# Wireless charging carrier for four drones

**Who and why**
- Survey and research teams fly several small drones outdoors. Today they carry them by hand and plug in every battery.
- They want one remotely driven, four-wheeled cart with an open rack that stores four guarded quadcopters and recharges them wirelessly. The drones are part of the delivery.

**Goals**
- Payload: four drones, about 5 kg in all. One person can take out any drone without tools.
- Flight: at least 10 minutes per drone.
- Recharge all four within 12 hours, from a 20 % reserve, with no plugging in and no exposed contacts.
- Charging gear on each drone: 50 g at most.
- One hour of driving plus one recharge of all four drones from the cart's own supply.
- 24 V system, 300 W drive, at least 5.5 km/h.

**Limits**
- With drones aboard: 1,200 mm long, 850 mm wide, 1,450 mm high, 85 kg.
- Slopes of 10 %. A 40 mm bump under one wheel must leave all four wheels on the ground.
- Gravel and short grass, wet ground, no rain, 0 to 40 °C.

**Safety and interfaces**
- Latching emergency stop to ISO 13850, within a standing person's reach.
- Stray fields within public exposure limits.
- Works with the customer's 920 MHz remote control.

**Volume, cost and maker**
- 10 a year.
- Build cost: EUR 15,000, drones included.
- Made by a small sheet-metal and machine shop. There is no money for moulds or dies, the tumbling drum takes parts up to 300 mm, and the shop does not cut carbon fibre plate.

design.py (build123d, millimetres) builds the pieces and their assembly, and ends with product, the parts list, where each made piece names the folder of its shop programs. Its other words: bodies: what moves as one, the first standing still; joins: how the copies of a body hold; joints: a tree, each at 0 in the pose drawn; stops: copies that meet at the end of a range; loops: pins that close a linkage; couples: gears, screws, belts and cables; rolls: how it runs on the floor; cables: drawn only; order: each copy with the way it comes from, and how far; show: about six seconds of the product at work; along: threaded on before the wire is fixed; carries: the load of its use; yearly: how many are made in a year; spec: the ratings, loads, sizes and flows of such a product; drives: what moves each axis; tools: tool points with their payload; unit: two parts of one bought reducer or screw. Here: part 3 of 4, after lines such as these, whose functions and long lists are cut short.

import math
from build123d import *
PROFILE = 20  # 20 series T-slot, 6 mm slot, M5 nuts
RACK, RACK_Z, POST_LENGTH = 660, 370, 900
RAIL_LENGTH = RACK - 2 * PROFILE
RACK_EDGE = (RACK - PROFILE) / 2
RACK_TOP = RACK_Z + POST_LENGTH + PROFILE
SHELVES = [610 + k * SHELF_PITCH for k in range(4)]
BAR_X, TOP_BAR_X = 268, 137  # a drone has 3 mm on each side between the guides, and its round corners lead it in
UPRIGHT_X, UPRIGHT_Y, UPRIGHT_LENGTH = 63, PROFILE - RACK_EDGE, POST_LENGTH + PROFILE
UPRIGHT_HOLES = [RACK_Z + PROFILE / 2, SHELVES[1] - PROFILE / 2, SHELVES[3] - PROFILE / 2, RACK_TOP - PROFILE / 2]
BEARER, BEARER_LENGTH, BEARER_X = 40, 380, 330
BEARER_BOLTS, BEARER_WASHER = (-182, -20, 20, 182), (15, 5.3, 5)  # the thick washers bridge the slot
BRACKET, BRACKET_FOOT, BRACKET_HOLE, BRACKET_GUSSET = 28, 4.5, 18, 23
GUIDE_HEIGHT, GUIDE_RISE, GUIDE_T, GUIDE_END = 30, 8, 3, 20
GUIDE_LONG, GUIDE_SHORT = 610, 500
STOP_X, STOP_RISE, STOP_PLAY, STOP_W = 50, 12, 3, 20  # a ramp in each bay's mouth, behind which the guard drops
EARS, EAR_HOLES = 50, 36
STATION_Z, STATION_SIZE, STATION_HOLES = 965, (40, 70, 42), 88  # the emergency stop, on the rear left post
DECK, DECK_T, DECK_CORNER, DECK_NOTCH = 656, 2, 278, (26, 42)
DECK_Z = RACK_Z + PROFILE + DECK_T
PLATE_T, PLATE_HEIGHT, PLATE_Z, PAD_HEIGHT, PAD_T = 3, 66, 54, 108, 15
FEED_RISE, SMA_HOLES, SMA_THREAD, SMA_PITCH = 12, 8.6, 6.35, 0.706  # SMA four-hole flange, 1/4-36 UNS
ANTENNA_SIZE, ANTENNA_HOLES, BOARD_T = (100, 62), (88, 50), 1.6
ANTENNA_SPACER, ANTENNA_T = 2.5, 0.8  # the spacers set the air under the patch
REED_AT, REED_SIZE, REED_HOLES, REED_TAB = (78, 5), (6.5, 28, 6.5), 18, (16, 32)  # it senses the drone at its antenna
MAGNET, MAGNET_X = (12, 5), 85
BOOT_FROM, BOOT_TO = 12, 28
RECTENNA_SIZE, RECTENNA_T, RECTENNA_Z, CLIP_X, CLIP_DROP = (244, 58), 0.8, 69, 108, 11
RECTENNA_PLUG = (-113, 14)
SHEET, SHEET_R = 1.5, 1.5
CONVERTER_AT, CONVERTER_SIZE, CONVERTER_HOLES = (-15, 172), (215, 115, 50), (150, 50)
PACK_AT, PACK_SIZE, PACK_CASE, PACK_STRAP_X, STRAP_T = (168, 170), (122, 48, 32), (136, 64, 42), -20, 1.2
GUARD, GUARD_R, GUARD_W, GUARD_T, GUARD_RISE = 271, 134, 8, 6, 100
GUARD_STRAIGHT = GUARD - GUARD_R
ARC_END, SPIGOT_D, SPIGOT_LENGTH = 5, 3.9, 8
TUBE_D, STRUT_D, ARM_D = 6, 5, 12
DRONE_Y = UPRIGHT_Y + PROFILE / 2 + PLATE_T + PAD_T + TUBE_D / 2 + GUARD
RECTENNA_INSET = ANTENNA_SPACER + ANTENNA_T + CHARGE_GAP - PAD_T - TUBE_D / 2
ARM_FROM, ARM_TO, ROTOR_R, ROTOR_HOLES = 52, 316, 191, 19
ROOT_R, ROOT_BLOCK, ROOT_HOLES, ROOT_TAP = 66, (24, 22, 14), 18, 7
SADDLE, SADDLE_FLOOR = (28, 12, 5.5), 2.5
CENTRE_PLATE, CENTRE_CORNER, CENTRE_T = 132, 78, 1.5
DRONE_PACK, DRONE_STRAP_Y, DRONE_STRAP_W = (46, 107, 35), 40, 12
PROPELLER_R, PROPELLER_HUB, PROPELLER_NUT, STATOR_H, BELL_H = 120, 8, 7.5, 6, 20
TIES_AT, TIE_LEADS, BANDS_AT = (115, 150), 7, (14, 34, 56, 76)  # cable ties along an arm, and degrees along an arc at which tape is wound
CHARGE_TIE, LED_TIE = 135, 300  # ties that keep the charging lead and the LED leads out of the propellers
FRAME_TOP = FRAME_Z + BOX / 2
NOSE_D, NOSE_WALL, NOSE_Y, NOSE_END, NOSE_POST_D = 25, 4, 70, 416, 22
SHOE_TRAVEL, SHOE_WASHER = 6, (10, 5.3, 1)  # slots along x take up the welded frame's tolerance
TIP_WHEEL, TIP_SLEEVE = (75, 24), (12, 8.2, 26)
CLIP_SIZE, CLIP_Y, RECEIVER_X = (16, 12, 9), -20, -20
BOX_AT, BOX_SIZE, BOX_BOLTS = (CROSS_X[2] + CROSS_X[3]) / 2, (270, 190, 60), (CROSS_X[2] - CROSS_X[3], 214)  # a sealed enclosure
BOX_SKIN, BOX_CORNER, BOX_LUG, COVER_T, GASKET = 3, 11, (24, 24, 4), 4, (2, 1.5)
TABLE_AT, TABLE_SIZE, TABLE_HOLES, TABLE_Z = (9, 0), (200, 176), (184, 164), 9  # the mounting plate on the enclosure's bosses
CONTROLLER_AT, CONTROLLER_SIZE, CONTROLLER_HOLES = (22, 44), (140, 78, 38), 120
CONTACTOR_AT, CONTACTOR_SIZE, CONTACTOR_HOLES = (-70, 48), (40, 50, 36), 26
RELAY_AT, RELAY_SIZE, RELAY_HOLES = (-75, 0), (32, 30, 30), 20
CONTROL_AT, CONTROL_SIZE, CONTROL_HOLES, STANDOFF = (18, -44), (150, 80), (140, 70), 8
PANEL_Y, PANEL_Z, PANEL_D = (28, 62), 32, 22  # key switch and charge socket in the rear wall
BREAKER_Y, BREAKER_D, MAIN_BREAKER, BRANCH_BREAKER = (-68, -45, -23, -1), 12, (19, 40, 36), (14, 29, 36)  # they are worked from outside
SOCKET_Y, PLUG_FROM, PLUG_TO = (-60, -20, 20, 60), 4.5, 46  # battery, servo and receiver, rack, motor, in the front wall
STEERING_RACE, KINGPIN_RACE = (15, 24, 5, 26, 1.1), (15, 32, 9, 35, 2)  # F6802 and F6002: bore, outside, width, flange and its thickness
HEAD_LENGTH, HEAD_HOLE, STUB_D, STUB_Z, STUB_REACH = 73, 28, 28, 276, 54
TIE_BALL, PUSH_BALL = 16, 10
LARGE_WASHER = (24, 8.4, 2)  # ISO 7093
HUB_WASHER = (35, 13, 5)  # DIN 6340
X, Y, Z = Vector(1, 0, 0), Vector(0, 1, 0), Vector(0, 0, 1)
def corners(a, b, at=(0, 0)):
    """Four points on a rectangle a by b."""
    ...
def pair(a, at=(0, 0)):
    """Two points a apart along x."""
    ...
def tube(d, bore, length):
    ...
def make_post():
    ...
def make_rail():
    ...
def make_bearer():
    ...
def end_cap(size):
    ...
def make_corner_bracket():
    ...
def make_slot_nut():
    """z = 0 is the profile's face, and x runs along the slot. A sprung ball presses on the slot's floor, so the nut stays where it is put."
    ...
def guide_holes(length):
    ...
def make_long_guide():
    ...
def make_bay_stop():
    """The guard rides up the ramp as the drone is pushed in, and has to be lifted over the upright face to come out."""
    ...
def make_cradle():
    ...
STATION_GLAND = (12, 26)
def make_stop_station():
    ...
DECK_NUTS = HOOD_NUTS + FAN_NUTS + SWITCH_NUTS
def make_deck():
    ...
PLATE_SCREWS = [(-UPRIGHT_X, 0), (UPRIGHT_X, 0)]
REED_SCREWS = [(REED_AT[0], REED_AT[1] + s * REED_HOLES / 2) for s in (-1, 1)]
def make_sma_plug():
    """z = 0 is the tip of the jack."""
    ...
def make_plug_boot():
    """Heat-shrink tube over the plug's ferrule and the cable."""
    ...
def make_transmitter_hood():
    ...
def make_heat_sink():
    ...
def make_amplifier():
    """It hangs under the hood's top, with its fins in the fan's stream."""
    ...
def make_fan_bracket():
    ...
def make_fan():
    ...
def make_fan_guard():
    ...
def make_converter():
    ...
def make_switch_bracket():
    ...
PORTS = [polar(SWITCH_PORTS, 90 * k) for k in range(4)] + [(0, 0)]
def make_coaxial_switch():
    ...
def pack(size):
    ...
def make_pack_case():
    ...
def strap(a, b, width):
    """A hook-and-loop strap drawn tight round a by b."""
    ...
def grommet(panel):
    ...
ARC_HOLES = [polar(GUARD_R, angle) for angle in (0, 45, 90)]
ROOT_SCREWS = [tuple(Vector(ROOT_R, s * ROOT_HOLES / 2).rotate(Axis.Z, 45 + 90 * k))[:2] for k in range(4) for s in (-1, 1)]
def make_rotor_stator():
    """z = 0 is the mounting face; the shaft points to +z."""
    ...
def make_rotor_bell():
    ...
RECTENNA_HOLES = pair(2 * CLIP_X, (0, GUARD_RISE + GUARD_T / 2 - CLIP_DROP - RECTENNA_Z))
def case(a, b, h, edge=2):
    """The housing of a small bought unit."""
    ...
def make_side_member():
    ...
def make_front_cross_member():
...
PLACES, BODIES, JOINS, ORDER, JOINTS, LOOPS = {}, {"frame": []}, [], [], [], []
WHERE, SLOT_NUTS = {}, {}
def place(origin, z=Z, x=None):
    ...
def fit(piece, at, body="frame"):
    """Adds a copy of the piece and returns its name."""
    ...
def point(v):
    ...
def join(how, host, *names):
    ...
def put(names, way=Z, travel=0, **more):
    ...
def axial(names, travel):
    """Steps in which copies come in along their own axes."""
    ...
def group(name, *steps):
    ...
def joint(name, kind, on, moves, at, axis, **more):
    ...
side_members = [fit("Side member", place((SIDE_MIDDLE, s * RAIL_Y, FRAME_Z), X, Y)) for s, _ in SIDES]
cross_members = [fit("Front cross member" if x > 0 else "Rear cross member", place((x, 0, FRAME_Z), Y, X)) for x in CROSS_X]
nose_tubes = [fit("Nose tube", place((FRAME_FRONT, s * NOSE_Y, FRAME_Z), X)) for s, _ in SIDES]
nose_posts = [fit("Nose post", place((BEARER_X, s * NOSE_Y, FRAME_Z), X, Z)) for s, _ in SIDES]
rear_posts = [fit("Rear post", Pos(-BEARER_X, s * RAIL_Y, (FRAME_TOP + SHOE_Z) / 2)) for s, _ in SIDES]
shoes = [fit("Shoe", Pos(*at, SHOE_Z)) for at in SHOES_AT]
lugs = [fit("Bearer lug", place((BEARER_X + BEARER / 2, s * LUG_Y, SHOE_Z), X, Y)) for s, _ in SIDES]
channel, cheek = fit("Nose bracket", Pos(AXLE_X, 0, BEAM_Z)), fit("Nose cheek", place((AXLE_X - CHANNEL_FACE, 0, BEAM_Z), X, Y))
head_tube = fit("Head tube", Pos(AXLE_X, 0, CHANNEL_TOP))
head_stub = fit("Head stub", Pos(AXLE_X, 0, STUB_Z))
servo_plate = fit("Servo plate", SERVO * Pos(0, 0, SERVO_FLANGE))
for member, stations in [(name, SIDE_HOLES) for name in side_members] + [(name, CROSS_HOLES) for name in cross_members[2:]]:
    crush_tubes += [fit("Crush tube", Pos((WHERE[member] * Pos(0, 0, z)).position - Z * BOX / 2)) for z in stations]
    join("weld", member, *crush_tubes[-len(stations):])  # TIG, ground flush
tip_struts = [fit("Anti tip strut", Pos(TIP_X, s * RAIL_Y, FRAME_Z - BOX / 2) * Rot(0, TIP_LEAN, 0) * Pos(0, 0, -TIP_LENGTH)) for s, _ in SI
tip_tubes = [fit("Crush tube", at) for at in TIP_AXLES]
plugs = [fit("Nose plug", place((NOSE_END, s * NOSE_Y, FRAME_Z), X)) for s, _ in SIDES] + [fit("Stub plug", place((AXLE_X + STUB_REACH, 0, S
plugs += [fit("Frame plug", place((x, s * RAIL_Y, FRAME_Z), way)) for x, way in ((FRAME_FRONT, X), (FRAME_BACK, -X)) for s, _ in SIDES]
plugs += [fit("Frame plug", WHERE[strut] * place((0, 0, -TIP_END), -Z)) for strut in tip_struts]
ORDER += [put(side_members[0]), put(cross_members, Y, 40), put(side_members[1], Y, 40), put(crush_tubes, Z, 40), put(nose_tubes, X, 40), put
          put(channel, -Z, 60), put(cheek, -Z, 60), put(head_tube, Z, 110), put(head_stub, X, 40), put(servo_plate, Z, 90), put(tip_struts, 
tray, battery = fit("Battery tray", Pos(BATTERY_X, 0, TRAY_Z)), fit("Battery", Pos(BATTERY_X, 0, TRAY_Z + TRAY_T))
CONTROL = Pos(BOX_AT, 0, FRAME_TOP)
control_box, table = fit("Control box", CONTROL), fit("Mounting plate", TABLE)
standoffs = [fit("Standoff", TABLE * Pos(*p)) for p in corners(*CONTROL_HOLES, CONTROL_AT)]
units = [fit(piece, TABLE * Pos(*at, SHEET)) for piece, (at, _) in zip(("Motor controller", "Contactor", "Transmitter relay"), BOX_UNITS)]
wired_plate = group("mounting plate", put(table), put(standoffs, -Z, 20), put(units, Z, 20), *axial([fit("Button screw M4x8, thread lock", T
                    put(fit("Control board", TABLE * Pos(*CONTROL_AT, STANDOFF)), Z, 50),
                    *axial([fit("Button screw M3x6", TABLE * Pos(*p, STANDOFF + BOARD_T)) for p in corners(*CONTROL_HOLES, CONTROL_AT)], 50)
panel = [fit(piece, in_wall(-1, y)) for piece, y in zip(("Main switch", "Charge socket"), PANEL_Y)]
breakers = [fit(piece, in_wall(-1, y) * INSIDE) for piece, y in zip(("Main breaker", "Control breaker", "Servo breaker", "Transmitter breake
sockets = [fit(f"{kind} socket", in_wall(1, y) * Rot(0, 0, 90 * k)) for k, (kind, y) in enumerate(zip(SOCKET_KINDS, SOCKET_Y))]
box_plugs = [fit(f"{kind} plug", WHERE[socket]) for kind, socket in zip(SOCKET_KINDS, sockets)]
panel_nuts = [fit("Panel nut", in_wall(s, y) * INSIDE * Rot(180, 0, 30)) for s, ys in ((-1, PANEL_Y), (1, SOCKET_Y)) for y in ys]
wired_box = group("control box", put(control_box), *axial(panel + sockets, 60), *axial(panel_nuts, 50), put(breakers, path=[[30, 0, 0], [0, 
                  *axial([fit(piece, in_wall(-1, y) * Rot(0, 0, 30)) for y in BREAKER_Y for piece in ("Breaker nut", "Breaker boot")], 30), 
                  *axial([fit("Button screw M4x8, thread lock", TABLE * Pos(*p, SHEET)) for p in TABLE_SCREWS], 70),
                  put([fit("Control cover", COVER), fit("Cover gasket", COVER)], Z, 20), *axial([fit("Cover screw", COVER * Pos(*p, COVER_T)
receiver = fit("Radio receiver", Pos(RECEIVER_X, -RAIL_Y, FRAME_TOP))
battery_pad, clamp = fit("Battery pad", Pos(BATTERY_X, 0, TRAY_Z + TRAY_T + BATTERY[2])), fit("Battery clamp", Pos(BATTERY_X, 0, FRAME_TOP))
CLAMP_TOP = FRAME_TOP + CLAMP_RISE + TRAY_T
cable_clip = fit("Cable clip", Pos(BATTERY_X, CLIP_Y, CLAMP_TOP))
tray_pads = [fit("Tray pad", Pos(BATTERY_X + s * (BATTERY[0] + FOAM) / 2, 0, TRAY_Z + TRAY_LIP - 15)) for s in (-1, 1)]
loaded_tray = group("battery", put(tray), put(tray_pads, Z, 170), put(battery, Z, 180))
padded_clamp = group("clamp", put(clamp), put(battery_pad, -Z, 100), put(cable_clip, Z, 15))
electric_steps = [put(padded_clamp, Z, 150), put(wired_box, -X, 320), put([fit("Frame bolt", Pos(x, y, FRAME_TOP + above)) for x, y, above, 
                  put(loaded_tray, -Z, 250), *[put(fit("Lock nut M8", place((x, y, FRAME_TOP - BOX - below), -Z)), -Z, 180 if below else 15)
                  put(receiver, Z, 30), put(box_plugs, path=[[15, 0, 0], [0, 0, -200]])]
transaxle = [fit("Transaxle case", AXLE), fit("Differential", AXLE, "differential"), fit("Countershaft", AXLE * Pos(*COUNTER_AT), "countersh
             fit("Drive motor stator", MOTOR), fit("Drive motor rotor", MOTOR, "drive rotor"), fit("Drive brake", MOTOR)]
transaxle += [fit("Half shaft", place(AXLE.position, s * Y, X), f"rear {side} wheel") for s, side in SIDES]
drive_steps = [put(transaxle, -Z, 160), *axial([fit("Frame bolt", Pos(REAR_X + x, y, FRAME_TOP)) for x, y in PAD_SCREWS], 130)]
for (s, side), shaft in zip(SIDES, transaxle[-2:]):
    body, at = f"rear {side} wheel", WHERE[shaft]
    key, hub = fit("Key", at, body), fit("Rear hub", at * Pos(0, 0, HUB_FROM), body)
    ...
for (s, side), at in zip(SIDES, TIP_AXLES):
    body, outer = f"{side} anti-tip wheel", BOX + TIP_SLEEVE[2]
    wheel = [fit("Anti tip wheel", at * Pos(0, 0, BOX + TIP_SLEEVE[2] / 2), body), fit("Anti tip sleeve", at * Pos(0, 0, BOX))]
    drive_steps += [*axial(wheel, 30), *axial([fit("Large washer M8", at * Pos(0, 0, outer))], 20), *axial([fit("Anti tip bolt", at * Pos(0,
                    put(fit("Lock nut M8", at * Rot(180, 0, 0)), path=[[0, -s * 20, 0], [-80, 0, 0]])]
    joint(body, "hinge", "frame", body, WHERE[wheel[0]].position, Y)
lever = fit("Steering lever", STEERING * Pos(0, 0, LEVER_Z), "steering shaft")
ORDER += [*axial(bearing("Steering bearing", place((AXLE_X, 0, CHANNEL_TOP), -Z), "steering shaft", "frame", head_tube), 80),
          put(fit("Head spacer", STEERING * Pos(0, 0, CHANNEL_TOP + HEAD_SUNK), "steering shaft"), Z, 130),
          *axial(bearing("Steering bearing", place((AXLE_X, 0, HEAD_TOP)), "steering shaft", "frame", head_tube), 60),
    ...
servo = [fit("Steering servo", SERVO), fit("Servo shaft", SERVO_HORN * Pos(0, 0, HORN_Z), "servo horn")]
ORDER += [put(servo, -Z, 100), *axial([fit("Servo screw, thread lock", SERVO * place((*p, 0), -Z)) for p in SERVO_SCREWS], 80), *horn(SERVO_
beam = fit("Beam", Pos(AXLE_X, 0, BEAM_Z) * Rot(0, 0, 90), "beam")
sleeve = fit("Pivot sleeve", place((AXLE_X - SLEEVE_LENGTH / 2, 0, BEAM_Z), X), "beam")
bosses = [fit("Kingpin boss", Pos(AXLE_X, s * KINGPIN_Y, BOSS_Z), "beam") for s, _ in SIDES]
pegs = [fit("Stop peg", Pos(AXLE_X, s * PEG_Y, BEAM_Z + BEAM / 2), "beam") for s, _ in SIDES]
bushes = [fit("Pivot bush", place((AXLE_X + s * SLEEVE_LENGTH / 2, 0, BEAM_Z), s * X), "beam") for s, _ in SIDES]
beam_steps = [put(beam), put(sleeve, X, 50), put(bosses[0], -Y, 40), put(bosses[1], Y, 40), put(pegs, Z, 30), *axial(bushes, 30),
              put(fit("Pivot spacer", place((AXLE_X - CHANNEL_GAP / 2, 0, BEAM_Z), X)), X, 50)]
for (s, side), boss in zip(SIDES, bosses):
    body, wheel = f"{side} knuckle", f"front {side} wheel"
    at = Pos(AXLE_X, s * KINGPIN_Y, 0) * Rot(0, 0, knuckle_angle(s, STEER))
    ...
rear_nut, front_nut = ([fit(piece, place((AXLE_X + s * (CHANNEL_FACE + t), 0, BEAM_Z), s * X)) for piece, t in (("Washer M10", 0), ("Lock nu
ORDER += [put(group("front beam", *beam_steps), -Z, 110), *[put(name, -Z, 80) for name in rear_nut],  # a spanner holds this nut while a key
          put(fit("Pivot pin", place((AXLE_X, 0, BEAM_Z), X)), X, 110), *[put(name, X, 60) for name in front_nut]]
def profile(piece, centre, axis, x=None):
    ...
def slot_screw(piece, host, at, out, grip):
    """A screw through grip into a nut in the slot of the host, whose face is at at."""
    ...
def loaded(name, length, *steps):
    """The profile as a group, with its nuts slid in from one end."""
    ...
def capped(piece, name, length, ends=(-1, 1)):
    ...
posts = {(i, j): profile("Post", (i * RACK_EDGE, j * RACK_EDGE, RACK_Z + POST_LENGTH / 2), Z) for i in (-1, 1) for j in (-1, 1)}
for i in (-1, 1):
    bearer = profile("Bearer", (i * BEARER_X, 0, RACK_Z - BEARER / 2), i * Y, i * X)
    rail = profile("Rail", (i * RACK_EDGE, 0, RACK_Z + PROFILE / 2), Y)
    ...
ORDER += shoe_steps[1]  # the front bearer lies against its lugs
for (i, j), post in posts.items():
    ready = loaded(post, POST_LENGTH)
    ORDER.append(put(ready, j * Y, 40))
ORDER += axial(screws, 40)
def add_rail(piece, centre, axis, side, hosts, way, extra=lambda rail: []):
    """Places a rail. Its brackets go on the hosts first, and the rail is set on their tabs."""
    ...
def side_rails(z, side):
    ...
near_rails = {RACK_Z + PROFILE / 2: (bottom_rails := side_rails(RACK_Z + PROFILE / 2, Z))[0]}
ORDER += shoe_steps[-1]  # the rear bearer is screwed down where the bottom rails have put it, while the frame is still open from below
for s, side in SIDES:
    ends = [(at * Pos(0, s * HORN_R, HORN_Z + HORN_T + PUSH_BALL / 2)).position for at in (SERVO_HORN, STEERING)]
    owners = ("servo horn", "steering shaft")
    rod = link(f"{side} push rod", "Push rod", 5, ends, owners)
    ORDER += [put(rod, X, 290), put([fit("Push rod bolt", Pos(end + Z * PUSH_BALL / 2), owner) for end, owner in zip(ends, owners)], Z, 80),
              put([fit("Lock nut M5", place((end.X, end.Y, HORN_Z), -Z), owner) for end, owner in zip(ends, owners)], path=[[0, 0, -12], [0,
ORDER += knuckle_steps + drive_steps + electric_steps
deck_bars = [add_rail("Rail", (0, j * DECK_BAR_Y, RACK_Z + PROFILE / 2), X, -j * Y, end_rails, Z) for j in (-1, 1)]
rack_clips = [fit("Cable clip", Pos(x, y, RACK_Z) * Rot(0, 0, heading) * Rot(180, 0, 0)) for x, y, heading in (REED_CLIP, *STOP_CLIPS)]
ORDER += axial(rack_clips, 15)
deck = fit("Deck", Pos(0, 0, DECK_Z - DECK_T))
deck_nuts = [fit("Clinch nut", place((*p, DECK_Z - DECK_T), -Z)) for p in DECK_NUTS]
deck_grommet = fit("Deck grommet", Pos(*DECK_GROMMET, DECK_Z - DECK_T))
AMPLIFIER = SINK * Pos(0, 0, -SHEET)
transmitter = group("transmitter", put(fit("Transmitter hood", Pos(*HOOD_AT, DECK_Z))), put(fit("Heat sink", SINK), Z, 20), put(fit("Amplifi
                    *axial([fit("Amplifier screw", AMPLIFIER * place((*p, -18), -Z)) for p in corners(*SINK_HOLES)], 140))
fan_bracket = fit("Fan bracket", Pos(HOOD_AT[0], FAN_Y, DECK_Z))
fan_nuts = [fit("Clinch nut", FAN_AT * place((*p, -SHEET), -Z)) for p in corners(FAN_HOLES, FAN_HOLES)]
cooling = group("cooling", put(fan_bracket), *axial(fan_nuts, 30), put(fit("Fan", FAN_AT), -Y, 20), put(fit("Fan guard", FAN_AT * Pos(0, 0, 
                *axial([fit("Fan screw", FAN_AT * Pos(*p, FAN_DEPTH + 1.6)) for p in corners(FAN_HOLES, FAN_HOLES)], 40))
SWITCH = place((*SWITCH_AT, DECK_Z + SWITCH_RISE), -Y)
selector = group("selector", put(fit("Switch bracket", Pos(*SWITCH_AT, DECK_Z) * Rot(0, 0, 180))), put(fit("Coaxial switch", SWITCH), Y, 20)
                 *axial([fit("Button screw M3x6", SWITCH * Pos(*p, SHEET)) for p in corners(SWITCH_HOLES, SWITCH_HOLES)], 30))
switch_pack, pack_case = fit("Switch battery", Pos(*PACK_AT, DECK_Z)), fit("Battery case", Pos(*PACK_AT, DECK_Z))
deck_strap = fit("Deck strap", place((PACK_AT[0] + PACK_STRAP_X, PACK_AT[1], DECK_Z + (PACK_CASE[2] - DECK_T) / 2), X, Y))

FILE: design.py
join("glue", deck, switch_pack)  # hook-and-loop tape: the pack pulls off for charging
join("tie", deck_strap, pack_case, deck)  # a hook-and-loop strap
deck_plugs = [fit("SMA plug", SWITCH * Pos(*p, 9.5)) for p in PORTS] + [fit("SMA plug", AMPLIFIER * place((0, 41.5, -9), Y))]
deck_boots = [fit("Plug boot", WHERE[plug]) for plug in deck_plugs]
fitted_deck = group("deck", put(deck), *axial(deck_nuts, 10), put(deck_grommet, Z, 20), put(cooling, Z, 20), put(selector, Z, 20), put(transmitter, Z, 140),
                    put([fit("Button screw M4x8, thread lock", Pos(*p, DECK_Z + SHEET)) for p in DECK_NUTS], Z, 15), put(fit("Converter", Pos(*CONVERTER_AT, DECK_Z)), Z, 20),
                    *axial([fit("Button screw M4x8, thread lock", place((*p, DECK_Z - DECK_T), -Z)) for p in corners(*CONVERTER_HOLES, CONVERTER_AT)], 20),
                    put(switch_pack, Z, 20), put(pack_case, Z, 50), put(deck_strap, in_place="tied"), *axial(deck_plugs + deck_boots, 30))
ORDER.append(put(fitted_deck, Z, POST_LENGTH + 20))


# ---------------------------------------------------------------- shelves, top frame and antennas
def guided(i, piece, length):
    """Steps that screw a guide strip to the outer face of a cross bar."""
    def steps(bar):
        face = WHERE[bar].position + Vector(i * PROFILE / 2, (RAIL_LENGTH - length) / 2 - 5, 0)
        strip = fit(piece, place(face + Z * (PROFILE / 2 + GUIDE_RISE - GUIDE_HEIGHT), i * X, i * Y))
        return [put(strip, i * X, 10), put([slot_screw("Button screw M5x8, thread lock", bar, face + Y * y, i * X, GUIDE_T) for y in guide_holes(length)], i * X, 20)]
    return steps


cross_bars, far_rails = [], []
for level, shelf in enumerate(SHELVES):
    z = shelf - PROFILE / 2
    rails = side_rails(z, -Z)
    near_rails[z] = rails[0]
    far_rails.append(rails[1])
    for i in (-1, 1):
        if shelf == SHELVES[-1]:
            cross_bars.append(add_rail("Rail", (i * TOP_BAR_X, 0, z), Y, -i * X, rails, Z))
        else:
            strip = ("Short guide", GUIDE_SHORT) if level else ("Long guide", GUIDE_LONG)
            cross_bars.append(add_rail("Rail", (i * BAR_X, 0, z), Y, -i * X, rails, Z, guided(i, *strip)))
TOP_Z = RACK_TOP - PROFILE / 2
top_rails = [add_rail("Top rail", (0, j * RACK_EDGE, TOP_Z), X, -Z, (posts[-1, j], posts[1, j]), Z, lambda rail: capped("End cap", rail, RACK)) for j in (-1, 1)]
near_rails[TOP_Z] = top_rails[0]
for i in (-1, 1):
    add_rail("Rail", (i * RACK_EDGE, 0, TOP_Z), Y, -i * X, top_rails, Z)

uprights = [profile("Upright", (i * UPRIGHT_X, UPRIGHT_Y, RACK_Z + UPRIGHT_LENGTH / 2), Z) for i in (1, -1)]
modules, plate_screws, pads, antenna_plugs = [], [], [], []
for bay, shelf in enumerate(SHELVES, 1):
    at = place((0, UPRIGHT_Y + PROFILE / 2, shelf + PLATE_Z), Y, -X)
    outer = at * Pos(0, FEED_RISE) * Rot(0, 180, 0)
    plate, jack, board = fit("Ground plate", at), fit("SMA jack", outer), fit("Antenna board", at * Pos(0, 0, PLATE_T + ANTENNA_SPACER))
    join("solder", board, jack)
    holes, reed = corners(*ANTENNA_HOLES), fit("Reed switch", at * Pos(*REED_AT, PLATE_T))
    modules.append(group(f"antenna {bay}", put(plate), *axial([jack], 20), *axial([fit("Flange screw", outer * Pos(*p, 1.6)) for p in corners(SMA_HOLES, SMA_HOLES)], 15),
                         *axial([fit("Antenna spacer", at * Pos(*p, PLATE_T)) for p in holes], 10), *axial([board], 15),
                         *axial([fit("Button screw M3x6", at * Pos(*p, PLATE_T + ANTENNA_SPACER + ANTENNA_T)) for p in holes], 15),
                         *axial([reed], 15), *axial([fit("Button screw M3x6", at * Pos(*p, PLATE_T + 3)) for p in REED_SCREWS], 15)))
    plate_screws += [slot_screw("Button screw M5x8, thread lock", upright, (at * Pos(*p)).position, Y, PLATE_T) for upright, p in zip(uprights, PLATE_SCREWS)]
    pads += [fit("Foam pad", at * Pos(*p, PLATE_T)) for p in PLATE_SCREWS]
    join("glue", plate, *pads[-2:])
    antenna_plugs.append(fit("SMA plug", outer * Pos(0, 0, 9.5)))
for upright in uprights:
    ready = loaded(upright, UPRIGHT_LENGTH, *capped("End cap", upright, UPRIGHT_LENGTH, (1,)))
    screws = [slot_screw("Button screw M5x25", near_rails[z], (WHERE[upright].position.X, -RAIL_LENGTH / 2, z), Y, PROFILE) for z in UPRIGHT_HOLES]
    ORDER += [put(ready, Z, UPRIGHT_LENGTH + 10), put(screws, path=[[0, 35, 0], [0, 0, -45], [480, 0, 0]])]
ORDER += [*[put(module, Y, 660) for module in modules], put(plate_screws, Y, 30), put(pads, Y, 30), put(antenna_plugs + [fit("Plug boot", WHERE[plug]) for plug in antenna_plugs], -Y, 50)]


def screwed_on(names, host, at, holes):
    """Steps for something that two screws hold on a profile's slot. The z of at points out of the profile."""
    out = at.z_axis.direction
    return [put(names, out, 40), put([slot_screw("Cap screw M5x10", host, (at * Pos(*p)).position, out, BRACKET_FOOT) for p in holes], out, 60)]


EAR_FACE = place((0, 0, -PROFILE / 2), -Y)
for shelf, rail in zip(SHELVES, far_rails):
    at = Pos(STOP_X, RAIL_LENGTH / 2, shelf)
    ORDER += screwed_on(fit("Bay stop", at), rail, at * EAR_FACE, pair(EAR_HOLES))
CRADLE = Pos(-TOP_BAR_X - PROFILE / 2, DRONE_Y, SHELVES[-1]) * Rot(0, 0, -90)
ORDER += screwed_on(fit("Cradle", CRADLE), cross_bars[-2], CRADLE * EAR_FACE, pair(EAR_HOLES))
STATION = place((-RACK / 2, RACK_EDGE, STATION_Z), -X, -Y)
ORDER += screwed_on([fit("Stop station", STATION), fit("Stop button", STATION * Pos(0, 0, STATION_SIZE[2]))], posts[-1, 1], STATION, [(0, s * STATION_HOLES / 2) for s in (-1, 1)])


# ---------------------------------------------------------------- drones
LIT_SIDES = {False: (3,), True: (0, 1, 2, 3)}  # on the stored drones, and on the top one
CHARGE_ARM = 3  # the charging lead is tied under this arm
LIFT, DRAW = 1.6, 620  # a lower drone is tipped up by so many degrees to clear its stop, and drawn out along its own plane


def drone_home(shelf):
    return Pos(0, DRONE_Y, shelf)


def guard_ring(home, body, name, sleeves=(), rectenna=False):
    """Four arcs and four tubes, bonded; sides count from +y, counter-clockwise. Returns the group and the arcs."""
    turns = [home * Rot(0, 0, 90 * k) for k in range(4)]
    arcs = [fit("Guard arc", turn * Pos(GUARD_STRAIGHT, GUARD_STRAIGHT), body) for turn in turns]
    tubes = [fit("Guard tube", turn * place((ARC_END - GUARD_STRAIGHT, GUARD, GUARD_T / 2), X), body) for turn in turns]
    lights = {k: fit("LED sleeve" if k > 1 else "Dark LED sleeve", turns[k] * place((-100, GUARD, GUARD_T / 2), X), body) for k in sleeves}
    for k, rod in enumerate(tubes):
        join("glue", rod, arcs[k], arcs[(k + 1) % 4], *([lights[k]] if k in lights else []))
    far = group(f"{name} far", put(arcs[1]), put(tubes[0], X, 20), *([put(lights[0], X, 250)] if 0 in lights else []), put(arcs[0], X, 20))
    threaded, fixed = [put(lights[2], X, 250)] if 2 in lights else [], []
    if rectenna:
        clips = [fit("Rectenna clip", home * place((x, -GUARD, GUARD_T / 2), X, -Z), body) for x, _ in RECTENNA_HOLES]
        join("glue", tubes[2], *clips)
        at = home * place((0, RECTENNA_INSET - GUARD, RECTENNA_Z - GUARD_RISE), Y, -X)
        threaded = [put(clips[0], X, 260), *threaded, put(clips[1], X, 50)]
        board, magnet = fit("Rectenna board", at, body), fit("Magnet", at * Pos(MAGNET_X, 0, -MAGNET[1]), body)
        join("glue", board, magnet)
        fixed = [put(board, Y, 30), put([fit("Rectenna screw", at * Pos(*p, RECTENNA_T), body) for p in RECTENNA_HOLES], Y, 20), put(magnet, -Y, 20)]
    steps = [put(arcs[2]), put(tubes[2], X, 20), *threaded, put(arcs[3], X, 20), *fixed, put([tubes[1], tubes[3]], Y, 20), *[put(lights[k], Y, 250) for k in (1, 3) if k in lights], put(far, Y, 20)]
    return group(name, *steps), arcs

def drone(bay, shelf, parked):
    body, home, flies = f"drone {bay}", drone_home(shelf), shelf == SHELVES[-1]
    lower, lower_arcs = guard_ring(home, body, f"lower ring {bay}")
    upper, upper_arcs = guard_ring(home * Pos(0, 0, GUARD_RISE), body, f"upper ring {bay}", LIT_SIDES[flies], True)
    level, half = home * Pos(0, 0, GUARD_RISE), ROOT_BLOCK[1] / 2
    floor, roof = fit("Centre plate", level * Pos(0, 0, -half - CENTRE_T), body), fit("Centre plate" if flies else "Bright centre plate", level * Pos(0, 0, half), body)
    esc, battery = fit("Speed controller", level * Pos(0, 0, -half), body), fit("Drone battery", level * Pos(0, 0, -half - CENTRE_T - DRONE_PACK[2]), body)
    balance = fit("Balance plug", WHERE[battery] * Pos(0, -(DRONE_PACK[1] + 5.7) / 2, 0), body)
    bands = [fit("Drone strap", level * place((0, s * DRONE_STRAP_Y, -half - (CENTRE_T + DRONE_PACK[2]) / 2), Y, X), body) for s in (-1, 1)]
    join("glue", floor, esc)  # foam tape
    for band in bands:
        join("tie", band, battery, floor)  # a hook-and-loop strap
    blocks, struts, ties, arm_steps = [], [], [], []
    for k in range(4):
        ray, rotor = level * Rot(0, 0, 45 + 90 * k), f"rotor {bay}{'abcd'[k]}"
        out, mount = ray.x_axis.direction, ray * place((ROTOR_R, 0, -ARM_D / 2 - SADDLE_FLOOR), -Z)
        arm, tip = fit("Drone arm", ray, body), fit("Arm tip", ray * Pos(ARM_TO, 0, 0), body)
        blocks.append(fit("Root block", ray * place((ROOT_R, 0, 0), X, Y), body))
        three = [fit("Guard strut", WHERE[lower_arcs[k]] * Pos(*p), body) for p in ARC_HOLES]
        join("glue", arm, blocks[-1], tip)
        join("glue", tip, three[1])
        loops = [(r, Y) for r in TIES_AT] + [(LED_TIE, Y)] * (k in LIT_SIDES[flies]) + [(CHARGE_TIE, -Z)] * (k == CHARGE_ARM)
        ties += [fit("Cable tie", ray * place((r, 0, 0), X, side), body) for r, side in loops]
        join("tie", arm, *ties[-len(loops):])
        for arc in (lower_arcs[k], upper_arcs[k]):
            join("glue", arc, *three)
        struts += three
        kind = "Silver rotor" if flies else "Rotor"
        motor = [fit(f"{kind} stator", mount, body), fit(f"{kind} bell", mount, rotor)]
        hub = mount * Pos(0, 0, STATOR_H + BELL_H)
        saddles = [fit("Saddle", ray * place((ROTOR_R, 0, s * (ARM_D / 2 + SADDLE_FLOOR)), -s * Z), body) for s in (-1, 1)]
        ready = group(f"arm {rotor}", put(arm), put(tip, out, 25), put(saddles[0], -Z, 10), put(saddles[1], Z, 10), put(motor, -Z, 10),
                      put([fit("Rotor screw", ray * Pos(*p, ARM_D / 2 + SADDLE_FLOOR), body) for p in pair(ROTOR_HOLES, (ROTOR_R, 0))], Z, 30),
                      put(fit("Left propeller" if k % 2 else "Right propeller", hub * Rot(0, 0, 45 + 90 * k - parked[k]), rotor), -Z, 25),
                      put(fit("Lock nut M5", hub * Pos(0, 0, PROPELLER_HUB), rotor), -Z, 15))
        arm_steps.append(put(ready, out, 40))
        joint(rotor, "hinge", body, rotor, mount.position, Z)
    steps = [put(floor), put([esc, *blocks], Z, 20), put([fit("Button screw M3x6", level * place((*p, -half - CENTRE_T), -Z), body) for p in ROOT_SCREWS], -Z, 15),
             put([battery, balance], -Z, 20), put(bands, in_place="tied"), *arm_steps, put(ties, in_place="tied"), put(roof, Z, 20), put([fit("Button screw M3x6", level * Pos(*p, half + CENTRE_T), body) for p in ROOT_SCREWS], Z, 15)]
    if flies:
        top = level * Pos(0, 0, half + CENTRE_T)
        avionics = [fit(piece, top * Pos(x, y), body) for piece, x, y in (("Flight controller", 0, 0), ("Drone receiver", 42, -2), ("Telemetry radio", -4, 53), ("GPS mount", -10, -52))]
        gps = fit("GPS receiver", WHERE[avionics[3]] * Pos(0, -56, 16), body)
        join("glue", roof, *avionics)  # foam tape
        join("glue", avionics[3], gps)  # foam tape
        steps += [put(avionics, Z, 30), put(gps, Z, 20)]
    taped = []
    for arc in upper_arcs if flies else ():
        taped += [fit("Tape band", WHERE[arc] * Rot(0, 0, angle) * place((GUARD_R, 0, GUARD_T / 2), Y), body) for angle in BANDS_AT]
        join("tie", arc, *taped[-len(BANDS_AT):])
    whole = group(body, put(lower), put(struts, Z, 20), put(group(f"airframe {bay}", *steps), Z, 90), put(upper, Z, 110), *([put(taped, in_place="wound")] if flies else []))
    if flies:
        joint(body, "slide", "frame", body, home.position, Z, range=[0, 300], loose=True)  # it lies in the cradle, between the pads and its stop
        ORDER.append(put(whole, Z, 200))
    else:  # it lies between the guides, the pads and its stop
        joint(body, "turn-slide", "frame", body, (home * Pos(0, -GUARD, GUARD_RISE)).position, Y.rotate(Axis.X, LIFT), about=point(X), range={"turn": [0, LIFT], "slide": [0, DRAW]},
              after={f"{body}.turn": LIFT}, loose=True)
        ORDER.append(put(whole, path=[[0, 0, STOP_RISE + 2], [0, DRAW, 0]]))


PARKED = [(125, 80, 110, 35), (150, 30, 20, 100), (75, 15, 40, 30), (50, 30, 30, 10)]
for bay, (shelf, parked) in enumerate(zip(SHELVES, PARKED), 1):
    drone(bay, shelf, parked)


# ================================================================ cables
def cable(d, colour, *points, start=None, end=None, body="frame", at=Pos()):
    path = [(at * Pos(*p)).position for p in points]
    ways = [((b - p).normalized() + (p - a).normalized()).normalized() for a, p, b in zip(path, path[1:], path[2:])]
    turn = lambda way, otherwise: ((at * Pos(way)).position - at.position if way else otherwise).normalized()
    ways = [turn(start, path[1] - path[0]), *ways, turn(end, path[-1] - path[-2])]
    return {"d": d, "finish": f"{colour} rubber", "through": [[body, point(p), point(way)] for p, way in zip(path, ways)]}


def tail(plug):
    """Where the cable leaves a coaxial plug's boot."""
    return tuple((WHERE[plug] * Pos(0, 0, BOOT_TO)).position)


def clipped(clip):
    """Where a cable enters and leaves a clip."""
    return [tuple((WHERE[clip] * Pos(s * CLIP_SIZE[0] / 2, 0, CLIP_SIZE[2] / 2)).position) for s in (-1, 1)]


def tied(k, stations, aside=0, drop=0):
    """The way of a lead inward through ties on a drone's arm k."""
    return [tuple(Vector(r + dr, aside, GUARD_RISE - drop).rotate(Axis.Z, 45 + 90 * k)) for r in stations for dr in (4, -4)]


def drone_cables(bay, shelf):
    home, body = drone_home(shelf), f"drone {bay}"
    leads = [cable(3, colour, (x, -DRONE_PACK[1] / 2, 66), (1.6 * x, -76, 62), (1.8 * x, -90, 78), (1.3 * x, -74, 96), (x, -30, 96), start=-Y, end=Y, body=body, at=home) for x, colour in ((9, "red"), (-9, "black"))]
    charge = [(-RECTENNA_PLUG[0], RECTENNA_INSET - GUARD + 9, RECTENNA_Z + RECTENNA_PLUG[1]), (112, -200, 86), (107, -125, 90), *tied(CHARGE_ARM, [CHARGE_TIE], drop=TIE_LEADS),
              (72, -83, 90), (42, -76, 83), (23, -67, 79), (17, -DRONE_PACK[1] / 2, 78)]
    leads += [cable(1.7, colour, *charge, start=Y, end=Y, body=body, at=home * Pos(dx, 0, 0)) for dx, colour in ((-2, "red"), (0, "black"), (2, "yellow"))]
    phase = [(37, 6, 96), (47, 18, 96), (68, 26, 97), (92, 14, 100), *[(r, TIE_LEADS, GUARD_RISE) for r in (TIES_AT[0] - 4, *TIES_AT, TIES_AT[1] + 4)], (168, 10, 93), (181, 10, 88.5)]
    leads += [cable(1.6, colour, *phase, body=body, at=home * Rot(0, 0, 45 + 90 * k) * Pos(0, 0, dz)) for k in range(4) for dz, colour in ((-1.7, "black"), (0, "red"), (1.7, "black"))]
    for k in LIT_SIDES[shelf == SHELVES[-1]]:
        leads.append(cable(1.5, "black", (98, GUARD, 109), (118, GUARD, 110), (150, 266, 109), (200, 244, 105), (213, 232, 101), *tied(0, [LED_TIE], TIE_LEADS), *tied(0, TIES_AT[::-1], TIE_LEADS + 1.7),
                           (46, 66, 104), (24, 50, 100), (16, 30, 96), body=body, at=home * Rot(0, 0, 90 * k)))
    return leads


# Supply: one 25.6 V 75 Ah battery with its own protection, and a 40 A main breaker that is also the isolator. The controller's minus stud is the star point.
#   25.6 V, 30 A peak, through the contactor: motor controller -> drive motor (4 mm2 pair). Its brake output (0.5 A) passes the contactor's auxiliary contact,
#     so the brake falls in even while the coasting motor feeds the controller. The encoder shares the brake's lead.
#   25.6 V, 4 A, through the contactor and a 7.5 A breaker: steering servo, with a pulse line from the control board.
#   25.6 V, 4.8 A, through a 10 A breaker and the transmitter relay: converter on the deck -> 28 V, 4 A for amplifier and fan.
#   25.6 V, 0.3 A, through a 3 A breaker and the main switch: control board -> both coils, and 5 V, 0.5 A for its logic, receiver, encoder and reed switches.
#   22.2 V, 0.2 A from the battery on the deck: coils of the coaxial switch, which the control board pulls low one at a time.
# The stop button lies in series with both coils, so it cuts drive, steering and transmitter, and the brake falls in.
# Gates on the control board, not its firmware, hold the contactor open while the charger's plug grounds the socket's third pin,
# and close the transmitter relay, a bay's coil and the amplifier's enable line only while that bay's reed switch finds its drone.
# On each drone: rectenna -> 0.8 A up to 25.0 V -> the 6S battery's charging lead, whose yellow core is its thermistor.
# The battery's output -> its on/off button -> speed controller -> four rotors, LED strips and 5 V for the avionics. A stowed drone is switched off, and still charges.
# A full, cold or hot battery shorts its rectenna's feeds, and the reflection turns the amplifier off.
STUD_Z, RELAY_Z, BOARD_Z = TABLE_Z + SHEET + CONTROLLER_SIZE[2] + 3.5, TABLE_Z + SHEET + RELAY_SIZE[2] + 3.5, TABLE_Z + STANDOFF + BOARD_T + 7
REAR_IN, FRONT_IN = BOX_SKIN + MAIN_BREAKER[2] - BOX_SIZE[0] / 2, BOX_SIZE[0] / 2 - 22
PLUG_X, PLUG_Z, CLIP_Z = BOX_AT + BOX_SIZE[0] / 2 + PLUG_TO, FRAME_TOP + PANEL_Z, CLAMP_TOP + 5
POST_SLOT, UPRIGHT_SLOT = 3.5 - RACK / 2, 3.5 - UPRIGHT_X - PROFILE / 2
REED_Y = UPRIGHT_Y + PROFILE / 2 + PLATE_T + REED_SIZE[2] / 2
CONTROL_PLUGS = {  # on the control board
    "supply": (-68, 20), "stop button": (-68, 0), "contactor": (-50, 35), "relay": (-33, 35), "inhibit": (-68, -18), "motor controller": (-10, 33),
    "receiver": (68, 20), "servo": (68, 5), "amplifier": (68, -12), "coaxial switch": (45, -33), "reed switches": (40, 33)}


def on_board(name, dx=0):
    x, y = CONTROL_PLUGS[name]
    return CONTROL_AT[0] + x + dx, CONTROL_AT[1] + y, BOARD_Z


def boxed(d, colour, *points, **ways):
    return cable(d, colour, *points, at=CONTROL, **ways)


BOX_CABLES = [
    boxed(5, "red", (FRONT_IN, -64, 34), (90, -68, 42), (0, -74, 46), (-70, -72, 44), (REAR_IN, -68, 44), start=-X, end=-X),  # battery plus to the main breaker
    boxed(5, "black", (FRONT_IN, -56, 34), (92, -54, 44), (40, -36, 52), (-8, -10, 54), (-26, 8, 53), (-28, 20, STUD_Z), start=-X, end=Y),  # battery minus
    boxed(5, "red", (REAR_IN, -68, 22), (-76, -60, 28), (-66, -40, 44), (-64, -10, 53), (-68, 14, 52), (-70, 30, STUD_Z - 2), start=X, end=Y),  # main breaker to the contactor
    boxed(5, "red", (-66, 62, STUD_Z - 2), (-48, 63, STUD_Z), (-32, 64, STUD_Z), start=X, end=X),  # contactor to the controller
    *[boxed(4.5, colour, (76, y, STUD_Z), (94, y, 51), (104, end, 42), (FRONT_IN, end, 36), start=X, end=X) for colour, y, end in (("red", 68, 64), ("black", 52, 56))],  # drive motor
    boxed(2.5, "blue", (68, 36, STUD_Z), (20, 44, 52), (-30, 46, 52), (-56, 47, 51), (-64, 47, 46.5), start=-X),  # brake output to the auxiliary contact
    boxed(2.5, "blue", (-64, 51, 46.5), (-55, 52, 54), (0, 48, 56), (70, 44, 55), (98, 48, 48), (103, 56, 33), (FRONT_IN, 58, 28), end=X),  # and on to the brake
    boxed(3, "grey", (76, 36, STUD_Z), (94, 38, 50), (101, 50, 32), (FRONT_IN, 62, 27), start=X, end=X),  # brake's return and encoder
    boxed(3, "red", (-107, 58, 34), (-97, 54, 42), (-90, 44, 52), (-74, 34, STUD_Z - 2), start=X, end=X),  # charge socket, plus
    boxed(3, "black", (-107, 66, 34), (-96, 62, 46), (-84, 50, 56), (-52, 34, 56), (-32, 24, STUD_Z), start=X, end=X),  # charge socket, minus
    boxed(2, "yellow", (-107, 62, 27), (-97, 54, 20), (-94, 20, 15), (-93, -20, 14), (-72, -50, 20), (-60, -60, 32), on_board("inhibit"), start=X, end=-Z),  # charge socket, inhibit
    boxed(2.5, "red", (REAR_IN, -63, 25), (-86, -54, 23), (REAR_IN, BREAKER_Y[1], 22), start=X, end=-X),  # main breaker to the 3 A breaker
    boxed(2.5, "red", (-74, 32, STUD_Z - 2), (-86, 22, 51), (-90, 8, 48), (REAR_IN, BREAKER_Y[3], 44), start=-X, end=-X),  # live stud to the 10 A breaker
    boxed(2.5, "red", (REAR_IN, BREAKER_Y[3] - 4, 43), (-88, -7, 44), (-79, -8, RELAY_Z), start=X, end=X),  # 10 A breaker to the relay
    boxed(2.5, "red", (-71, 8, RELAY_Z), (-56, 2, 44), (0, -1, 42), (88, 0, 40), (102, 12, 38), (FRONT_IN, 17, 37), start=X, end=X),  # relay to the rack's socket
    boxed(2.5, "red", (-74, 62, STUD_Z - 2), (-88, 52, 56), (-92, 10, 55), (-86, -14, 48), (REAR_IN, BREAKER_Y[2], 42), start=-X, end=-X),  # switched plus to the 7.5 A breaker
    boxed(2.5, "red", (REAR_IN, BREAKER_Y[2], 24), (-76, -24, 30), (-40, -26, 42), (70, -22, 42), (FRONT_IN, -20, 37), start=X, end=X),  # 7.5 A breaker to the servo's socket
    *[boxed(2.5, "black", (-24, 24, STUD_Z), (10, 12, 54), (70, 6, 54), (98, y / 2, 48), (FRONT_IN, y, 36), start=X, end=X) for y in (-16, 24)],  # minus to both signal sockets
    boxed(2, "red", (REAR_IN, BREAKER_Y[1], 42), (-88, -36, 50), (-94, 0, 52), (-93, 18, 42), (-95, 26, 36), start=X),  # 3 A breaker to the main switch
    boxed(2, "red", (-95, 28, 27), (-84, 19, 27), (-62, 19, 30), (-54, 0, 36), (-51, -16, 35), on_board("supply"), start=X, end=-Z),  # main switch to the control board
    boxed(2, "black", on_board("supply", 2), (-46, -18, 40), (-36, 4, 53), (-30, 20, STUD_Z), start=Z),  # control board's minus
    boxed(3, "yellow", on_board("stop button"), (-40, -42, 37), (60, -30, 37), (96, -6, 32), (FRONT_IN, 15, 30), start=Z, end=X),  # stop button, both leads
    boxed(3, "blue", on_board("contactor"), (-40, -5, 36), (-53, 8, 36), (-56, 23, 34), start=Z, end=Y),  # contactor's coil, both leads
    boxed(3, "blue", on_board("relay"), (-21, -5, 38), (-44, -2, 32), (-59, 0, 30), start=Z, end=-X),  # relay's coil, both leads
    boxed(3, "grey", on_board("motor controller"), (14, -6, 44), (34, 10, 56), (68, 20, STUD_Z), start=Z, end=X),  # controller's command and encoder signal
    boxed(3, "grey", on_board("receiver"), (95, -21, 35), (FRONT_IN, -17, 30), start=Z, end=X),
    boxed(3, "grey", on_board("servo"), (95, -33, 35), (FRONT_IN, -24, 30), start=Z, end=X),
    boxed(3, "grey", on_board("amplifier"), (92, -48, 38), (102, -10, 42), (104, 14, 34), (FRONT_IN, 22, 30), start=Z, end=X),
    boxed(3.5, "grey", on_board("coaxial switch"), (70, -68, 35), (97, -36, 24), (100, 6, 23), (FRONT_IN, 20, 26), start=Z, end=X),
    boxed(3.5, "grey", on_board("reed switches"), (68, -8, 36), (96, 4, 35), (FRONT_IN, 20, 33), start=Z, end=X),
]
CABLES = [
    cable(7, "black", tail(antenna_plugs[0]), (-2, -346, 666), (-4, -352, 638), (-4, -337, 592), (-8, -295, 510), (-8, -258, 458), (18, -222, 434), (54, -170, 432), tail(deck_plugs[2]), start=-Y, end=Y),  # bay 1
    cable(7, "black", tail(antenna_plugs[1]), (0, -354, 839), (2, -372, 805), (8, -373, 740), (4, -362, 672), (4, -338, 592), (2, -296, 511), (4, -262, 466), (34, -224, 443), (68, -170, 443), tail(deck_plugs[1]), start=-Y, end=Y),  # bay 2
    cable(7, "black", tail(antenna_plugs[2]), (0, -352, 1013), (-1, -376, 985), (-3, -384, 930), (-4, -382, 780), (-4, -370, 670), (-4, -345, 588), (-8, -301, 504), (-6, -264, 446), (26, -230, 414), (64, -175, 414), tail(deck_plugs[3]), start=-Y, end=Y),  # bay 3
    cable(7, "black", tail(antenna_plugs[3]), (0, -352, 1185), (0, -380, 1168), (0, -396, 1125), (0, -401, 1040), (3, -392, 920), (4, -383, 780), (4, -370, 670), (4, -346, 588), (2, -303, 505), (8, -270, 452), (44, -234, 426), (80, -175, 428), tail(deck_plugs[0]), start=-Y, end=Y),  # bay 4
    cable(7, "black", tail(deck_plugs[5]), (-163, 62, 497), (-120, 70, 470), (-72, 30, 425), (-92, -40, 400), (-45, -118, 397), (20, -90, 397), (32, -15, 402), (-15, 26, 415), (-70, -5, 420), (-70, -70, 408), (-20, -112, 406), (26, -72, 410), (18, -8, 424), (-32, 4, 434), (-58, -50, 424),
          (-20, -92, 418), (16, -52, 428), (-10, -10, 446), (-62, -30, 452), (-90, -100, 450), (-98, -165, 434), (-90, -214, 406), (-45, -228, 398), (15, -202, 398), (64, -156, 422), tail(deck_plugs[4]), start=Y, end=Y),  # amplifier to the switch, with its slack coiled
    *BOX_CABLES,
    *[cable(6, colour, (PLUG_X, y, PLUG_Z), (-50, y + (end - y) / 4, 304), (-47, (y + end) / 2, 328), (-38, end, 343), (-24.5, end, 347), start=X, end=X)
      for colour, y, (_, end) in zip(("red", "black"), (-64, -56), TERMINALS)],  # battery
    *[cable(4.5, colour, (PLUG_X, y, PLUG_Z), (-47, y + 4, 260), (-66, y + 10, 224), (-120, y + 16, 212), (-205, y + 16, 210), (-250, y + 16, 198), (-266, y + 16, 167), start=X, end=-Z)
      for colour, y in (("red", 64), ("black", 56))],  # drive motor
    cable(4, "grey", (PLUG_X, 60, PLUG_Z - 6), (-53, 72, 258), (-70, 88, 226), (-120, 98, 212), (-205, 102, 210), (-250, 110, 202), (-266, 142, 184), (-287, 156, 170), start=X, end=-X),  # brake and encoder
    cable(3, "grey", (PLUG_X, -24, PLUG_Z - 5), (-54, -34, 268), (-54, -70, 260), (-58, -120, 260), (-43, -140, 260), start=X, end=X),  # receiver
    cable(6, "black", (PLUG_X, -19, PLUG_Z + 2), (-48, CLIP_Y, 310), (-40, CLIP_Y, 342), (-10, CLIP_Y, CLIP_Z + 2), (29, CLIP_Y, CLIP_Z), (46, CLIP_Y, CLIP_Z), (92, -42, 351), (121, -66, 334), (126, -70, 300), (132, -42, 275),
          (157.5, -15, 272), start=X, end=X),  # steering servo: both poles and its pulse line
    cable(6, "black", (PLUG_X, 20, PLUG_Z), (-49, 25, 308), (-45, 42, 350), (-34, 62, 391), (-55, 80, 416), (-137, 93, 408), (-160, 128, 406), (-134.5, 150, 406), start=X, end=X),  # converter, both poles
    cable(3.5, "grey", (PLUG_X, 14, PLUG_Z - 2), (-45, 18, 308), (-38, 36, 352), (-25, 57, 391), (-5, 52, 420), (55, 42, 432), (72, 8, 432), start=X, end=-Y),  # coaxial switch: four coils and both poles of their supply
    cable(3, "grey", (PLUG_X, 26, PLUG_Z + 2), (-55, 29, 308), (-46, 36, 356), (-32, 54, 391), (-60, 58, 450), (-170, 48, 520), (-200, 26, 509), (-200, 3, 506), start=X, end=-Y),  # amplifier's enable and alarm
    cable(4, "black", (PLUG_X, 23, PLUG_Z + 7), (-58, 30, 312), (-85, 55, 345), *clipped(rack_clips[1]), (-250, 152, 364), (-305, 202, 365), *clipped(rack_clips[2]), (-323, 300, 354),
          (POST_SLOT, RACK_EDGE, 369), (POST_SLOT, RACK_EDGE, 380), (POST_SLOT, RACK_EDGE, 400), (POST_SLOT, RACK_EDGE, 820), (POST_SLOT, RACK_EDGE, 840), (-340, RACK_EDGE, 875), (-356, RACK_EDGE - STATION_GLAND[0], STATION_Z - 47), start=X, end=Z),  # stop button, both leads, clipped into the post's slot
    cable(3.5, "grey", (PLUG_X, 17, PLUG_Z + 7), (-57, 10, 312), (-60, -30, 352), *clipped(rack_clips[0]), (-68, -260, 352), (UPRIGHT_SLOT, -290, 355), (UPRIGHT_SLOT, UPRIGHT_Y, 369), (UPRIGHT_SLOT, UPRIGHT_Y, 380),
          (UPRIGHT_SLOT, UPRIGHT_Y, 400), (UPRIGHT_SLOT, UPRIGHT_Y, SHELVES[-1] + 5), start=X, end=Z),  # reed switches, five cores, clipped into the upright's slot
    *[cable(2.5, "grey", (UPRIGHT_SLOT, UPRIGHT_Y, shelf + 5), (-76, UPRIGHT_Y, shelf + 17), (-84, -291, shelf + 28), (-MAGNET_X, REED_Y, shelf + PLATE_Z + REED_AT[1] - REED_SIZE[1] / 2), start=Z, end=Z) for shelf in SHELVES],
    cable(5, "red", (-134.5, 180, 406), (-175, 170, 412), (-208, 110, 455), (-210, 40, 502), (-210, 3, 506), start=-X, end=-Y),  # 28 V to the amplifier, both poles
    cable(2.5, "red", (-115, -188, 490), (-100, -178, 486), (-98, -60, 470), (-102, 30, 450), (-142, 95, 422), (-154, 124, 410), (-134.5, 134, 406), start=X, end=X),  # fan, both poles
    cable(3.5, "red", (107, 170, 402), (97, 164, 402), (96, 146, 403), (100, 100, 410), (86, 40, 428), (84, 8, 432), start=-X, end=-Y),  # switch battery, both poles
    *[lead for bay, shelf in enumerate(SHELVES, 1) for lead in drone_cables(bay, shelf)],
    *[cable(4, "black", *points, body="drone 4", at=drone_home(SHELVES[-1]) * Pos(0, 0, GUARD_RISE)) for points in (  # sleeved leads of several cores, to the flight controller
        [(-10, -88, 34), (-11, -70, 40), (-13, -42, 46), (-15, -24, 42), (-15, -15, 27)], [(-22, 58, 23), (-21, 53, 38), (-17, 33, 41), (-15, 26, 27)],
        [(44, 10, 26), (39, 13, 39), (21, 23, 40), (15, 26, 27)], [(15, -26, 27), (21, -24, 40), (39, -18, 39), (44, -16, 26)],
        [(8, -30, -4), (8, -43, 2), (8, -49, 16), (6, -46, 35), (2, -27, 42), (0, -15, 27)])],
]


def copies(name, piece):
    return [at * piece for at in PLACES[name]]


if __name__ == "__main__":
    rotor_stator, rotor_bell, led_sleeve = make_rotor_stator(), make_rotor_bell(), tube(10, TUBE_D + 0.1, 200)
    assembly = Compound(children=[
        *copies("Side member", make_side_member()),  # Side member
        *copies("Front cross member", make_front_cross_member()),  # Front cross member
        *copies("Rear cross member", make_rear_cross_member()),  # Rear cross member
        *copies("Nose tube", make_nose_tube()),  # Nose tube
        *copies("Nose post", make_nose_post()),  # Nose post
        *copies("Rear post", make_rear_post()),  # Rear post
        *copies("Shoe", make_shoe()),  # Shoe
        *copies("Bearer lug", make_bearer_lug()),  # Bearer lug
        *copies("Nose bracket", make_nose_bracket()),  # Nose bracket
        *copies("Nose cheek", make_nose_cheek()),  # Nose cheek
        *copies("Head tube", make_head_tube()),  # Head tube
        *copies("Head stub", make_head_stub()),  # Head stub
        *copies("Servo plate", make_servo_plate()),  # Servo plate
        *copies("Crush tube", make_crush_tube()),  # Crush tube
        *copies("Anti tip strut", make_anti_tip_strut()),  # Anti tip strut
        *copies("Anti tip wheel", make_anti_tip_wheel()),  # Anti tip wheel
        *copies("Anti tip sleeve", tube(*TIP_SLEEVE)),  # Anti tip sleeve
        *copies("Anti tip bolt", hex_bolt(8, 70)),  # Anti tip bolt
        *copies("Nose plug", tube_plug(NOSE_D, NOSE_WALL)),  # Nose plug
        *copies("Stub plug", tube_plug(STUB_D)),  # Stub plug
        *copies("Frame plug", make_frame_plug()),  # Frame plug
        *copies("Battery tray", make_battery_tray()),  # Battery tray

        *copies("Battery", make_battery()),  # Battery
        *copies("Control box", make_control_box()),  # Control box
        *copies("Clinch nut", make_clinch_nut()),  # Clinch nut
        *copies("Standoff", tube(4.2, 3, STANDOFF)),  # Standoff
        *copies("Mounting plate", make_mounting_plate()),  # Mounting plate
        *copies("Motor controller", unit(CONTROLLER_SIZE, CONTROLLER_HOLES, CONTROLLER_STUDS)),  # Motor controller
        *copies("Contactor", unit(CONTACTOR_SIZE, CONTACTOR_HOLES, CONTACTOR_STUDS)),  # Contactor
        *copies("Transmitter relay", unit(RELAY_SIZE, RELAY_HOLES, RELAY_STUDS)),  # Transmitter relay
        *copies("Main breaker", breaker(MAIN_BREAKER)),  # Main breaker
        *copies("Control breaker", breaker(BRANCH_BREAKER)),  # Control breaker
        *copies("Servo breaker", breaker(BRANCH_BREAKER)),  # Servo breaker
        *copies("Transmitter breaker", breaker(BRANCH_BREAKER)),  # Transmitter breaker
        *copies("Breaker nut", make_breaker_nut()),  # Breaker nut
        *copies("Breaker boot", make_breaker_boot()),  # Breaker boot
        *copies("Power socket", make_socket()),  # Power socket
        *copies("Power plug", make_plug()),  # Power plug
        *copies("Signal socket", make_socket()),  # Signal socket
        *copies("Signal plug", make_plug()),  # Signal plug
        *copies("Stop station", make_stop_station()),  # Stop station
        *copies("Stop button", panel_part(40, 32, 36)),  # Stop button
        *copies("Main switch", make_main_switch()),  # Main switch
        *copies("Charge socket", make_charge_socket()),  # Charge socket
        *copies("Panel nut", nut(PANEL_D, 5)),  # Panel nut
        *copies("Button screw M4x8, thread lock", button_screw(4, 8)),  # Button screw M4x8, thread lock
        *copies("Control board", make_control_board()),  # Control board
        *copies("Button screw M3x6", button_screw(3, 6)),  # Button screw M3x6
        *copies("Control cover", make_control_cover()),  # Control cover
        *copies("Cover gasket", make_cover_gasket()),  # Cover gasket
        *copies("Cover screw", button_screw(4, 12)),  # Cover screw
        *copies("Radio receiver", case(46, 26, 14)),  # Radio receiver
        *copies("Battery pad", make_battery_pad()),  # Battery pad
        *copies("Battery clamp", make_battery_clamp()),  # Battery clamp
        *copies("Cable clip", make_cable_clip()),  # Cable clip
        *copies("Tray pad", make_tray_pad()),  # Tray pad
        *copies("Frame bolt", hex_bolt(8, 45)),  # Frame bolt
        *copies("Lock nut M8", lock_nut(8)),  # Lock nut M8
        *copies("Transaxle case", make_transaxle_case()),  # Transaxle case
        *copies("Differential", make_differential()),  # Differential
        *copies("Countershaft", make_countershaft()),  # Countershaft
        *copies("Drive motor stator", make_motor_stator()),  # Drive motor stator
        *copies("Drive motor rotor", make_motor_rotor()),  # Drive motor rotor
        *copies("Drive brake", make_brake()),  # Drive brake
        *copies("Half shaft", make_half_shaft()),  # Half shaft
        *copies("Key", make_key()),  # Key
        *copies("Rear hub", make_rear_hub()),  # Rear hub
        *copies("Rear rim", make_rear_rim()),  # Rear rim
        *copies("Rear tyre", make_rear_tyre()),  # Rear tyre
        *copies("Rear valve", make_rear_valve()),  # Rear valve
        *copies("Hub washer", tube(*HUB_WASHER)),  # Hub washer
        *copies("Hub nut", lock_nut(12)),  # Hub nut
        *copies("Wheel bolt, thread lock", hex_bolt(8, 12)),  # Wheel bolt, thread lock
        *copies("Steering lever", make_steering_lever()),  # Steering lever
        *copies("Steering bearing inner ring", flanged_ring(STEERING_RACE, True)),  # Steering bearing inner ring
        *copies("Steering bearing outer ring", flanged_ring(STEERING_RACE, False)),  # Steering bearing outer ring
        *copies("Kingpin bearing inner ring", flanged_ring(KINGPIN_RACE, True)),  # Kingpin bearing inner ring
        *copies("Kingpin bearing outer ring", flanged_ring(KINGPIN_RACE, False)),  # Kingpin bearing outer ring
        *copies("Head spacer", make_head_spacer()),  # Head spacer
        *copies("Lever spacer", make_lever_spacer()),  # Lever spacer
        *copies("Steering shaft", make_steering_shaft()),  # Steering shaft
        *copies("Large washer M8", tube(*LARGE_WASHER)),  # Large washer M8
        *copies("Horn", make_horn()),  # Horn
        *copies("Horn washer", make_horn_washer()),  # Horn washer
        *copies("Horn screw, thread lock", round_screw(6, 16, 12, 4.6)),  # Horn screw, thread lock
        *copies("Steering servo", make_servo_case()),  # Steering servo
        *copies("Servo shaft", make_servo_shaft()),  # Servo shaft
        *copies("Servo screw, thread lock", cap_screw(5, 10)),  # Servo screw, thread lock
        *copies("Servo horn screw, thread lock", round_screw(6, 16, 10.5, 3.3)),  # Servo horn screw, thread lock
        *copies("Beam", make_beam()),  # Beam
        *copies("Pivot sleeve", make_pivot_sleeve()),  # Pivot sleeve
        *copies("Kingpin boss", make_kingpin_boss()),  # Kingpin boss
        *copies("Stop peg", make_stop_peg()),  # Stop peg
        *copies("Pivot bush", make_pivot_bush()),  # Pivot bush
        *copies("Kingpin spacer", make_kingpin_spacer()),  # Kingpin spacer
        *copies("Kingpin", make_kingpin()),  # Kingpin
        *copies("Stub axle", make_stub_axle()),  # Stub axle
        *copies("Knuckle arm", make_knuckle_arm()),  # Knuckle arm
        *copies("Front rim", make_front_rim()),  # Front rim
        *copies("Front tyre", make_front_tyre()),  # Front tyre
        *copies("Wheel bearing inner ring", wheel_bearing_ring(True)),  # Wheel bearing inner ring
        *copies("Wheel bearing outer ring", wheel_bearing_ring(False)),  # Wheel bearing outer ring
        *copies("Wheel spacer", make_wheel_spacer()),  # Wheel spacer
        *copies("Washer M10", tube(20, 10.5, 2)),  # Washer M10
        *copies("Lock nut M10", lock_nut(10)),  # Lock nut M10
        *copies("Tie rod", make_tie_rod()),  # Tie rod
        *copies("Jam nut M8", nut(8, 4)),  # Jam nut M8
        *copies("Rod end M8", rod_end(8)),  # Rod end M8
        *copies("Rod ball M8", rod_ball(8, TIE_BALL)),  # Rod ball M8
        *copies("Tie rod bolt", cap_screw(8, 35)),  # Tie rod bolt
        *copies("Kingpin collar", make_kingpin_collar()),  # Kingpin collar
        *copies("Wheel collar", make_wheel_collar()),  # Wheel collar
        *copies("Pivot pin", make_pivot_pin()),  # Pivot pin
        *copies("Pivot spacer", make_pivot_spacer()),  # Pivot spacer
        *copies("Post", make_post()),  # Post
        *copies("Bearer", make_bearer()),  # Bearer
        *copies("Rail", make_rail()),  # Rail
        *copies("Corner bracket", make_corner_bracket()),  # Corner bracket
        *copies("Slot nut", make_slot_nut()),  # Slot nut
        *copies("Cap screw M5x10", cap_screw(5, 10)),  # Cap screw M5x10
        *copies("Bearer washer", tube(*BEARER_WASHER)),  # Bearer washer
        *copies("Washer M5", tube(*SHOE_WASHER)),  # Washer M5
        *copies("Cap screw M5x50", cap_screw(5, 50)),  # Cap screw M5x50
        *copies("Bearer cap", end_cap(BEARER)),  # Bearer cap
        *copies("Button screw M5x8, thread lock", button_screw(5, 8)),  # Button screw M5x8, thread lock
        *copies("Push rod", make_push_rod()),  # Push rod
        *copies("Jam nut M5", nut(5, 2.5)),  # Jam nut M5
        *copies("Rod end M5", rod_end(5)),  # Rod end M5
        *copies("Rod ball M5", rod_ball(5, PUSH_BALL)),  # Rod ball M5
        *copies("Push rod bolt", cap_screw(5, 25)),  # Push rod bolt
        *copies("Lock nut M5", lock_nut(5)),  # Lock nut M5
        *copies("Deck", make_deck()),  # Deck
        *copies("Deck grommet", grommet(DECK_T)),  # Deck grommet
        *copies("Transmitter hood", make_transmitter_hood()),  # Transmitter hood
        *copies("Heat sink", make_heat_sink()),  # Heat sink
        *copies("Amplifier", make_amplifier()),  # Amplifier
        *copies("Amplifier screw", cap_screw(4, 25)),  # Amplifier screw
        *copies("Fan bracket", make_fan_bracket()),  # Fan bracket
        *copies("Fan", make_fan()),  # Fan
        *copies("Fan guard", make_fan_guard()),  # Fan guard
        *copies("Fan screw", button_screw(4, 30)),  # Fan screw
        *copies("Switch bracket", make_switch_bracket()),  # Switch bracket
        *copies("Coaxial switch", make_coaxial_switch()),  # Coaxial switch
        *copies("Switch battery", pack(PACK_SIZE)),  # Switch battery
        *copies("Battery case", make_pack_case()),  # Battery case
        *copies("Deck strap", strap(PACK_CASE[1], PACK_CASE[2] + DECK_T, 25)),  # Deck strap
        *copies("SMA plug", make_sma_plug()),  # SMA plug
        *copies("Plug boot", make_plug_boot()),  # Plug boot
        *copies("Converter", make_converter()),  # Converter
        *copies("Long guide", make_long_guide()),  # Long guide
        *copies("Bay stop", make_bay_stop()),  # Bay stop
        *copies("Cradle", make_cradle()),  # Cradle
